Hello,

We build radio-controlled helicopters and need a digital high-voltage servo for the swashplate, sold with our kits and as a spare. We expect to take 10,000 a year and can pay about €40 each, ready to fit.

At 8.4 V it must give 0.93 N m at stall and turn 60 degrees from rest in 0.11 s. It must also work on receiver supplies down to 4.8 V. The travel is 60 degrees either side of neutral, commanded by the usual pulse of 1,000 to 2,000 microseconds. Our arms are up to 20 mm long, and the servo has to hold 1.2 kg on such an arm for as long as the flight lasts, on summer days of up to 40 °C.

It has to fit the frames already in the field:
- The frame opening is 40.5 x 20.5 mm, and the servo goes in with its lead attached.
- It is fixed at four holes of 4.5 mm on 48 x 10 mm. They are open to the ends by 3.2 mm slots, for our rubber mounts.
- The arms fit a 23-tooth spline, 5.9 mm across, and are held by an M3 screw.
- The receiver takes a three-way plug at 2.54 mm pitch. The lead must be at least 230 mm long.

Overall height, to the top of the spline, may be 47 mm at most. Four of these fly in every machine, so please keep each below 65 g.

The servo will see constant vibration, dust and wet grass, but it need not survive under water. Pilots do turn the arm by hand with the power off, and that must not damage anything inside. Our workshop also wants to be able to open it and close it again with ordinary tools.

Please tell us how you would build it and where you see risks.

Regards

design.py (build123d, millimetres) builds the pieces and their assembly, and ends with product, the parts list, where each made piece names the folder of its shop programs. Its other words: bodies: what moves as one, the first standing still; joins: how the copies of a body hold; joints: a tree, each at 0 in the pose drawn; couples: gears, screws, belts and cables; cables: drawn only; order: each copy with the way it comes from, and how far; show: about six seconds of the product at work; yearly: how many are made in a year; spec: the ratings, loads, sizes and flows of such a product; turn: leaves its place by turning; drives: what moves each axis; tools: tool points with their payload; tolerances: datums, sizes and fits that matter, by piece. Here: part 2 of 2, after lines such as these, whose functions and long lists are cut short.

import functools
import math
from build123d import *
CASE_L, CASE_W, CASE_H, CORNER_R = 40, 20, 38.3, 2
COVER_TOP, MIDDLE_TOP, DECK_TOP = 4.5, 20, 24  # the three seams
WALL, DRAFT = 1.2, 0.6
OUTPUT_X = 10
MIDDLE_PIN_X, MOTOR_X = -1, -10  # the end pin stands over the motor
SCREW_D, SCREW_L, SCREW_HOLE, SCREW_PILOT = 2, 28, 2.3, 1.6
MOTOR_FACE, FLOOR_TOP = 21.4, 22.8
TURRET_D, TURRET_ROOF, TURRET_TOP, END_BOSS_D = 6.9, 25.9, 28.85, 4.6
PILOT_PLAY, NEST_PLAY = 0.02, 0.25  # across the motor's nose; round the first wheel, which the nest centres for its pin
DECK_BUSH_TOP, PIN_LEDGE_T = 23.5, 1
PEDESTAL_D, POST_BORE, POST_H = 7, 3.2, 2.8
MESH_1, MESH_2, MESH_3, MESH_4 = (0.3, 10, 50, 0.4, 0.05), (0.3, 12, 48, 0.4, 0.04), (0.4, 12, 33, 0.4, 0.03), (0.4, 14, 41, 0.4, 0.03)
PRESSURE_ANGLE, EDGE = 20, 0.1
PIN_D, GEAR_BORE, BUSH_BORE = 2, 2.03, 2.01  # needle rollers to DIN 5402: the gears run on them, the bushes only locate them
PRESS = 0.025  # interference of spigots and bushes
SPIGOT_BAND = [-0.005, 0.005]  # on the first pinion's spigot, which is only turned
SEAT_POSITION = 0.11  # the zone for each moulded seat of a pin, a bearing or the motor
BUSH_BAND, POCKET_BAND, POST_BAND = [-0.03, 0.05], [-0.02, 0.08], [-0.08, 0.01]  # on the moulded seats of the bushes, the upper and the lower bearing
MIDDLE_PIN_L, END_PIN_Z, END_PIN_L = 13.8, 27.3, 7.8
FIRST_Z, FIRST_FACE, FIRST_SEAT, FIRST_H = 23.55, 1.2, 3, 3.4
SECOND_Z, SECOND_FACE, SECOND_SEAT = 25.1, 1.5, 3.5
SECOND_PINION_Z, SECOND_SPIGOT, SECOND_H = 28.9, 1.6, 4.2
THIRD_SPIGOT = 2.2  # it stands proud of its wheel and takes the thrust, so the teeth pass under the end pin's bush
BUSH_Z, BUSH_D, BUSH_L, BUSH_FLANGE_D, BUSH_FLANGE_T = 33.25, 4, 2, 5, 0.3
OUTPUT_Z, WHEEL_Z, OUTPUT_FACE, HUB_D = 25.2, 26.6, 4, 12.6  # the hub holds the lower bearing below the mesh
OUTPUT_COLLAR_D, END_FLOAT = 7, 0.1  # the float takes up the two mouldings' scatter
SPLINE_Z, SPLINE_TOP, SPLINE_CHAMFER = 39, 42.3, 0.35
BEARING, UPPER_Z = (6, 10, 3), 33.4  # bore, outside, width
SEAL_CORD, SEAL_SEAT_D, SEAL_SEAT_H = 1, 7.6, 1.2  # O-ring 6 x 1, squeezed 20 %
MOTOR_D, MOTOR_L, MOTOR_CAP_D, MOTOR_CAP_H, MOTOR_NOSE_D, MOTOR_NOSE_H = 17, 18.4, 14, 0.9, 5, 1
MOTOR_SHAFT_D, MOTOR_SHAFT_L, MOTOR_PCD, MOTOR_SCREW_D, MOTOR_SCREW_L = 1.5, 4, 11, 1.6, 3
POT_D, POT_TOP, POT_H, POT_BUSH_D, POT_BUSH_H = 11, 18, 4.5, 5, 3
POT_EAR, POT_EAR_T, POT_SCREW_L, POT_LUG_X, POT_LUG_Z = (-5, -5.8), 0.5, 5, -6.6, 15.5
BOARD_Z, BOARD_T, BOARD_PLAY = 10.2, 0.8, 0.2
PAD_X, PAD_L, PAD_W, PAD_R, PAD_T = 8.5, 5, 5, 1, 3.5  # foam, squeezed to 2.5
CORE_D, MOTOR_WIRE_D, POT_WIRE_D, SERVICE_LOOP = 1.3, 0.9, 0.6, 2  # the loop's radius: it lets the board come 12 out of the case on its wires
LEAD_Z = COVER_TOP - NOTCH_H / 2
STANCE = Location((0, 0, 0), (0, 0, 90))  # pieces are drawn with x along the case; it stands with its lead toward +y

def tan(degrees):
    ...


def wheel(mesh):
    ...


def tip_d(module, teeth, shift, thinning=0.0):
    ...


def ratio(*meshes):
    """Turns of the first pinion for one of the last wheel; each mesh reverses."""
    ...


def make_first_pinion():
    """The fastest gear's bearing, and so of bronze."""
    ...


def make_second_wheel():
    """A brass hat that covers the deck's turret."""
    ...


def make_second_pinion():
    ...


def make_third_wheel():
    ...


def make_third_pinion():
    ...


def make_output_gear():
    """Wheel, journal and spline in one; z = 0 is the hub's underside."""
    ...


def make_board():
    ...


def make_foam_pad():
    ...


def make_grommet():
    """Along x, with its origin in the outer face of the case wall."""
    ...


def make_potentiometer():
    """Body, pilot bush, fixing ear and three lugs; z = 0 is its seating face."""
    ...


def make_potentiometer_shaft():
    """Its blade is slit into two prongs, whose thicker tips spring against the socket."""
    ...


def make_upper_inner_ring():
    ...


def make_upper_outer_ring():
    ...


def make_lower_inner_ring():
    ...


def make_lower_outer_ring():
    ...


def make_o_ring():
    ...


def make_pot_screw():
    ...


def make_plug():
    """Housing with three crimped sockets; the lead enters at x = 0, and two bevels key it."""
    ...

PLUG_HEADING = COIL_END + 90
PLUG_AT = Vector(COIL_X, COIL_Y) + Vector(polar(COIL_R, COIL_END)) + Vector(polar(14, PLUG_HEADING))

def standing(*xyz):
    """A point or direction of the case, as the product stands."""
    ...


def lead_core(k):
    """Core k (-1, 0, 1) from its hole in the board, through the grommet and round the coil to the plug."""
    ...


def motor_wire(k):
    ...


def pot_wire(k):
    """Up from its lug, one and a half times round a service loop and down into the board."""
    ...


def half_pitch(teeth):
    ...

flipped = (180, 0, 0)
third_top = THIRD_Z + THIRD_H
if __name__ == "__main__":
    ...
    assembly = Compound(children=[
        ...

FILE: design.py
        STANCE * Location((MIDDLE_PIN_X, 0, FIRST_Z)) * make_first_pinion(),  # First pinion-1
        STANCE * Location((MOTOR_X, 0, SECOND_Z), (0, 0, half_pitch(MESH_2[2]))) * make_second_wheel(),  # Second wheel-1
        STANCE * Location((MOTOR_X, 0, SECOND_PINION_Z)) * make_second_pinion(),  # Second pinion-1
        STANCE * Location((MIDDLE_PIN_X, 0, third_top - THIRD_SPIGOT)) * make_third_wheel(),  # Third wheel-1
        STANCE * Location((MIDDLE_PIN_X, 0, third_top), flipped) * make_third_pinion(),  # Third pinion-1
        STANCE * Location((OUTPUT_X, 0, OUTPUT_Z)) * make_output_gear(),  # Output gear-1
        STANCE * Location((OUTPUT_X, 0, OUTPUT_Z)) * make_lower_inner_ring(),  # Lower inner ring-1
        STANCE * Location((OUTPUT_X, 0, OUTPUT_Z)) * make_lower_outer_ring(),  # Lower outer ring-1
        STANCE * Location((OUTPUT_X, 0, UPPER_Z)) * make_upper_inner_ring(),  # Upper inner ring-1
        STANCE * Location((OUTPUT_X, 0, UPPER_Z)) * make_upper_outer_ring(),  # Upper outer ring-1
        STANCE * Location((OUTPUT_X, 0, UPPER_Z + BEARING[2] + END_FLOAT + (SEAL_SEAT_H + EDGE) / 2)) * make_o_ring(),  # O-ring-1
        STANCE * Location((OUTPUT_X, 0, POT_TOP)) * make_potentiometer(),  # Potentiometer-1
        STANCE * Location((OUTPUT_X, 0, POT_TOP)) * make_potentiometer_shaft(),  # Potentiometer shaft-1
        STANCE * Location((OUTPUT_X + POT_EAR[0], POT_EAR[1], POT_TOP - POT_EAR_T), flipped) * make_pot_screw(),  # Potentiometer screw-1
        STANCE * Location((0, 0, BOARD_Z)) * make_board(),  # Board-1
        STANCE * Location((PAD_X, 0, BOARD_Z + BOARD_T)) * make_foam_pad(),  # Foam pad-1
        STANCE * Location((CASE_L / 2, 0, LEAD_Z)) * make_grommet(),  # Grommet-1
        STANCE * Location(PLUG_AT, (0, 0, PLUG_HEADING)) * make_plug(),  # Plug-1
    ])


def hinge(name, x, **more):
    return {"name": name, "type": "hinge", "on": "case", "moves": name, "at": standing(x, 0, WHEEL_Z), "axis": [0, 0, 1], **more}


def from_above(*copies, travel=20):
    return {"put": list(copies), "from": [0, 0, 1], "travel": travel}


def from_below(*copies, travel=20):
    return {"put": list(copies), "from": [0, 0, -1], "travel": travel}


def moulded_seat(x, z, d, **more):
    return {"at": [x, 0, round(z, 3)], "d": d, "position": SEAT_POSITION, **more}


def gear_seats(*seats):
    """Measured from the seam between deck and top case, and from the first two seats."""
    return {"datums": [[0, (CASE_W - WALL) / 2, DECK_TOP], seats[0]["at"], seats[1]["at"]], "features": list(seats)}


MOTOR = "coreless DC motor 17 x 20, shaft 1.5 knurled, 8.4 V, 20000 rpm, 3.6 ohm, 9.1 mN m and 2.3 A at stall"
POTENTIOMETER = "servo potentiometer 11 mm, 5k linear, 220 degrees, shaft 3 with a sprung slit blade"
UPPER, LOWER = (f"ball bearing MR106ZZ 6 x 10 x 3, {place}" for place in ("upper", "lower"))
GEAR_STEEL, PINION_STEEL = "alloy steel 42CrMo4", "case-hardening steel 16MnCr5"  # 30 HRC as sold, the third wheel hardened to 48; the pinions' teeth 58
BRASS, BRONZE, NYLON = "brass C360", "phosphor bronze", "PA6-GF30"
TRAVEL, SWING_IN = 60, 20  # commanded degrees either way; the first gear's tilt as it goes under the turret

product = {
    "name": "Digital high-voltage helicopter servo",
    "yearly": 10000,
    "pieces": {
        "Top case": {"folder": "top_case", "material": NYLON, "finish": "black plastic"},
        "Gear deck": {"folder": "gear_deck", "material": NYLON, "finish": "black plastic"},
        "Middle case": {"folder": "middle_case", "material": "aluminium 6063-T6", "finish": "aluminium"},
        "Bottom cover": {"folder": "bottom_cover", "material": NYLON, "finish": "black plastic"},
        "Label": {"folder": "label", "material": "PET", "finish": "dark grey plastic"},
        "Motor pinion": {"folder": "motor_pinion", "material": BRASS, "finish": "brass"},
        "First wheel": {"folder": "first_wheel", "material": GEAR_STEEL, "finish": "steel"},
        "First pinion": {"folder": "first_pinion", "material": BRONZE, "finish": "bronze"},
        "Second wheel": {"folder": "second_wheel", "material": BRASS, "finish": "brass"},
        "Second pinion": {"folder": "second_pinion", "material": PINION_STEEL, "finish": "steel"},
        "Third wheel": {"folder": "third_wheel", "material": GEAR_STEEL, "finish": "steel"},
        "Third pinion": {"folder": "third_pinion", "material": PINION_STEEL, "finish": "steel"},
        "Output gear": {"folder": "output_gear", "material": "stainless steel 420", "finish": "stainless steel"},  # hardened and tempered to 35 HRC
        "Pin bush": {"folder": "pin_bush", "material": BRONZE, "finish": "bronze"},
        "Board": {"folder": "board", "material": "FR4", "finish": "green plastic"},
        "Foam pad": {"folder": "foam_pad", "material": "foam", "finish": "dark grey foam"},
        "Grommet": {"folder": "grommet", "material": "rubber NBR", "finish": "black rubber"},
        "Motor": {"bought": MOTOR, "material": "steel, nickel plated", "finish": "nickel", "grams": 14.5,
                  "threads": [{"male": False, "d": MOTOR_SCREW_D, "pitch": 0.35, "from": [0, way * MOTOR_PCD / 2, 0], "to": [0, way * MOTOR_PCD / 2, -MOTOR_SCREW_L]} for way in (-1, 1)]},
        "Motor rotor": {"bought": MOTOR, "material": "copper winding on a steel shaft", "finish": "copper", "grams": 2.5},
        "Potentiometer": {"bought": POTENTIOMETER, "material": "zinc steel", "finish": "zinc steel", "grams": 1.1},
        "Potentiometer shaft": {"bought": POTENTIOMETER, "material": "brass", "finish": "brass", "grams": 0.9},
        "Upper inner ring": {"bought": UPPER, "material": "bearing steel 100Cr6", "finish": "steel", "grams": 0.25},
        "Upper outer ring": {"bought": UPPER, "material": "bearing steel 100Cr6", "finish": "steel", "grams": 0.45},
        "Lower inner ring": {"bought": LOWER, "material": "bearing steel 100Cr6", "finish": "steel", "grams": 0.25},
        "Lower outer ring": {"bought": LOWER, "material": "bearing steel 100Cr6", "finish": "steel", "grams": 0.45},
        "Middle pin": {"bought": f"needle roller {PIN_D} x {MIDDLE_PIN_L}, DIN 5402, hardened and ground pin", "material": "hardened steel, 60 HRC", "finish": "ground steel", "grams": 0.34},
        "End pin": {"bought": f"needle roller {PIN_D} x {END_PIN_L}, DIN 5402, hardened and ground pin", "material": "hardened steel, 60 HRC", "finish": "ground steel", "grams": 0.19},
        "O-ring": {"bought": "ORING 6x1", "material": "rubber NBR", "finish": "black rubber"},
        "Case screw": {"bought": f"TAPPING {SCREW_D}x{SCREW_L}", "finish": "blackened steel"},
        "Potentiometer screw": {"bought": f"TAPPING {SCREW_D}x{POT_SCREW_L}"},
        "Motor screw": {"bought": f"ISO7045 M{MOTOR_SCREW_D}x{MOTOR_SCREW_L}"},  # set with thread locker
        "Plug": {"bought": "servo plug for supply (8.4 V DC, 3 A) and signal, 3 ways at 2.54 mm, crimped on a 22 AWG lead", "material": "PA6", "finish": "black plastic", "grams": 0.5},
    },
    "bodies": {
        "case": ["Gear deck-1"],
        "output": ["Output gear-1", "Upper inner ring-1", "Lower outer ring-1", "Potentiometer shaft-1"],
        "third gear": ["Third wheel-1", "Third pinion-1"],
        "second gear": ["Second wheel-1", "Second pinion-1"],
        "first gear": ["First wheel-1", "First pinion-1"],
        "rotor": ["Motor rotor-1", "Motor pinion-1"],
    },
    "joins": [
        ["Motor pinion-1", "Motor rotor-1", "press"],
        ["First pinion-1", "First wheel-1", "press"],
        ["Second pinion-1", "Second wheel-1", "press"],
        ["Third pinion-1", "Third wheel-1", "press"],
        ["Lower outer ring-1", "Output gear-1", "press"],
        ["Potentiometer shaft-1", "Output gear-1", "press"],  # the sprung prongs go in with 2 N
        ["Pin bush-1", "Top case-1", "press"],
        ["Pin bush-2", "Top case-1", "press"],
        ["Pin bush-3", "Gear deck-1", "press"],
        ["Motor-1", "Middle case-1", "glue"],  # heat-conducting silicone, 1.5 W/m K, fills the gap round the can: 0.3 K/W into the aluminium
        # The label is self-adhesive, and the pad on both faces
        ["Foam pad-1", "Potentiometer-1", "glue"],
        ["Foam pad-1", "Board-1", "glue"],
        ["Label-1", "Top case-1", "glue"],
    ],
    "joints": [
        hinge("output", OUTPUT_X, range=[-TRAVEL, TRAVEL]),  # as commanded; unpowered, a hand turns it on to the stops at 90
        hinge("third gear", MIDDLE_PIN_X),
        hinge("second gear", MOTOR_X),
        hinge("first gear", MIDDLE_PIN_X),
        hinge("rotor", MOTOR_X),
    ],
    "couples": [
        {"follows": "third gear", "drive": "output", "ratio": ratio(MESH_4), "between": ["Third pinion-1", "Output gear-1"]},
        {"follows": "second gear", "drive": "third gear", "ratio": ratio(MESH_3), "between": ["Second pinion-1", "Third wheel-1"]},
        {"follows": "first gear", "drive": "second gear", "ratio": ratio(MESH_2), "between": ["First pinion-1", "Second wheel-1"]},
        {"follows": "rotor", "drive": "first gear", "ratio": ratio(MESH_1), "between": ["Motor pinion-1", "First wheel-1"]},
    ],
    # Behind 0.15 ohm of bridge, shunt and lead the motor stalls at 2.24 A: 8.7 mN m x 161 x 0.67 = 0.94 N m. The lasting 0.24 N m takes 0.6 A and warms it by 40 K.
    # It runs free at 708 degrees a second and loses 21 ms in starting: 60 degrees from rest take 0.106 s, within the rated 0.11 s (545 degrees a second).
    "drives": [{"joint": "output", "by": ["Motor-1", "Motor rotor-1"], "rated": 0.24, "peak": 0.93, "speed": 545, "brake": False}],
    "tools": [{"on": "Output gear-1", "at": standing(OUTPUT_X, 0, SPLINE_TOP), "payload_kg": 1.2}],
    # Rails: 4.8 to 8.4 V from the receiver on the red and brown cores, 2.45 A at most (lead and plug 3 A); 3.3 V, 10 mA, from the board's regulator.
    # Motor: H-bridge Q1 to Q4 behind the gate driver U3, by two wires from the pads M1. One line drives each leg, with a dead time, and both alike brake.
    # On the shunt R7 the controller limits the current to 2.45 A, in a reversal too, and folds back to 0.6 A once the winding has taken the heat of a 2 s stall.
    # Potentiometer: 3.3 V, wiper to the controller's ADC, by three wires from the pads RV1.
    # Command: a pulse of 1000 to 2000 us on the orange core. No brake, fan or stop button: without supply there is no torque.
    "cables": [
        *[{"d": CORE_D, "finish": f"{colour} plastic", "through": lead_core(k)} for k, colour in ((-1, "#4a2418"), (0, "#d8321e"), (1, "#ff9a20"))],
        *[{"d": MOTOR_WIRE_D, "finish": f"{colour} plastic", "through": motor_wire(k)} for k, colour in ((-1, "black"), (1, "red"))],
        *[{"d": POT_WIRE_D, "finish": "red plastic", "through": pot_wire(k)} for k in (-1, 0, 1)],
    ],
    # Teeth and pins are greased as they go in; the pins slide in by hand, and blind holes shut them in. Motor and potentiometer come with their wires on,
    # the lead with its plug and grommet; all eight ends are soldered while the board lies outside the case
    "order": [
        {"put": ["Gear deck-1"]},
        from_above("Pin bush-3"),
        {"group": "first gear", "steps": [{"put": ["First wheel-1"]}, from_above("First pinion-1")]},
        {"put": ["@first gear"], "from": standing(1, 0, tan(SWING_IN)), "travel": 25,
         "turn": {"at": standing(MIDDLE_PIN_X - tip_d(*wheel(MESH_1)) / 2, 0, FIRST_Z), "axis": standing(0, -1, 0), "angle": SWING_IN}},
        from_above("Middle pin-1", "End pin-1"),
        {"group": "motor", "steps": [{"put": ["Motor-1", "Motor rotor-1"]}, from_above("Motor pinion-1")]},
        from_below("@motor"),
        from_above("Motor screw-1", "Motor screw-2"),
        from_below("Potentiometer-1", "Potentiometer shaft-1"),
        from_below("Potentiometer screw-1"),
        {"group": "second gear", "steps": [{"put": ["Second wheel-1"]}, from_above("Second pinion-1")]},
        from_above("@second gear"),
        {"group": "output", "steps": [{"put": ["Output gear-1"]}, from_below("Lower inner ring-1", "Lower outer ring-1")]},
        from_above("@output"),
        {"group": "third gear", "steps": [{"put": ["Third wheel-1"]}, from_below("Third pinion-1")]},
        from_above("@third gear"),
        from_above("Upper inner ring-1", "Upper outer ring-1"),
        from_above("O-ring-1"),
        {"group": "top", "steps": [{"put": ["Top case-1"]}, from_below("Pin bush-1", "Pin bush-2")]},
        from_above("@top", travel=25),
        from_below("Middle case-1", travel=25),
        from_below("Foam pad-1"),
        from_below("Board-1"),
        from_below("Grommet-1"),
        from_below("Bottom cover-1"),
        from_below("Case screw-1", "Case screw-2", "Case screw-3", "Case screw-4", travel=35),
        from_above("Label-1"),
        from_above("Plug-1"),
    ],
    "show": [
        {"move": {"output": TRAVEL}, "seconds": 1},
        {"move": {"output": -TRAVEL}, "seconds": 1.6},
        {"move": {"output": 20}, "seconds": 0.8},
        {"move": {"output": -20}, "seconds": 0.5},
        {"move": {"output": 45}, "seconds": 0.9},
        {"move": {"output": 0}, "seconds": 1},
    ],
    # The seats set the gears' centres: their core pins are corrected on the first shots, and each lot is gauged.
    "tolerances": {
        "Top case": gear_seats(moulded_seat(MIDDLE_PIN_X, BUSH_Z + BUSH_L / 2, BUSH_D, size=BUSH_BAND),
                               moulded_seat(OUTPUT_X, UPPER_Z + BEARING[2] / 2, BEARING[1], size=POCKET_BAND),
                               moulded_seat(MOTOR_X, BUSH_Z + BUSH_L / 2, BUSH_D, size=BUSH_BAND)),
        "Gear deck": gear_seats(moulded_seat(MIDDLE_PIN_X, DECK_BUSH_TOP - BUSH_L / 2, BUSH_D, size=BUSH_BAND),
                                moulded_seat(OUTPUT_X, OUTPUT_Z + POST_H / 2, BEARING[0], size=POST_BAND),
                                moulded_seat(MOTOR_X, (END_PIN_Z + TURRET_TOP) / 2, PIN_D),
                                moulded_seat(MOTOR_X, MOTOR_FACE + MOTOR_NOSE_H / 2, MOTOR_NOSE_D + PILOT_PLAY)),
        "First pinion": {"features": [{"at": [0, 0, FIRST_FACE / 2], "d": FIRST_SEAT + PRESS, "size": SPIGOT_BAND}]},
    },
    "spec": {"grams": 53.9, "volts": 8.4, "watts": 19,
             "loads": [{"joint": "output", "newton_metres": 0.93}]},
}
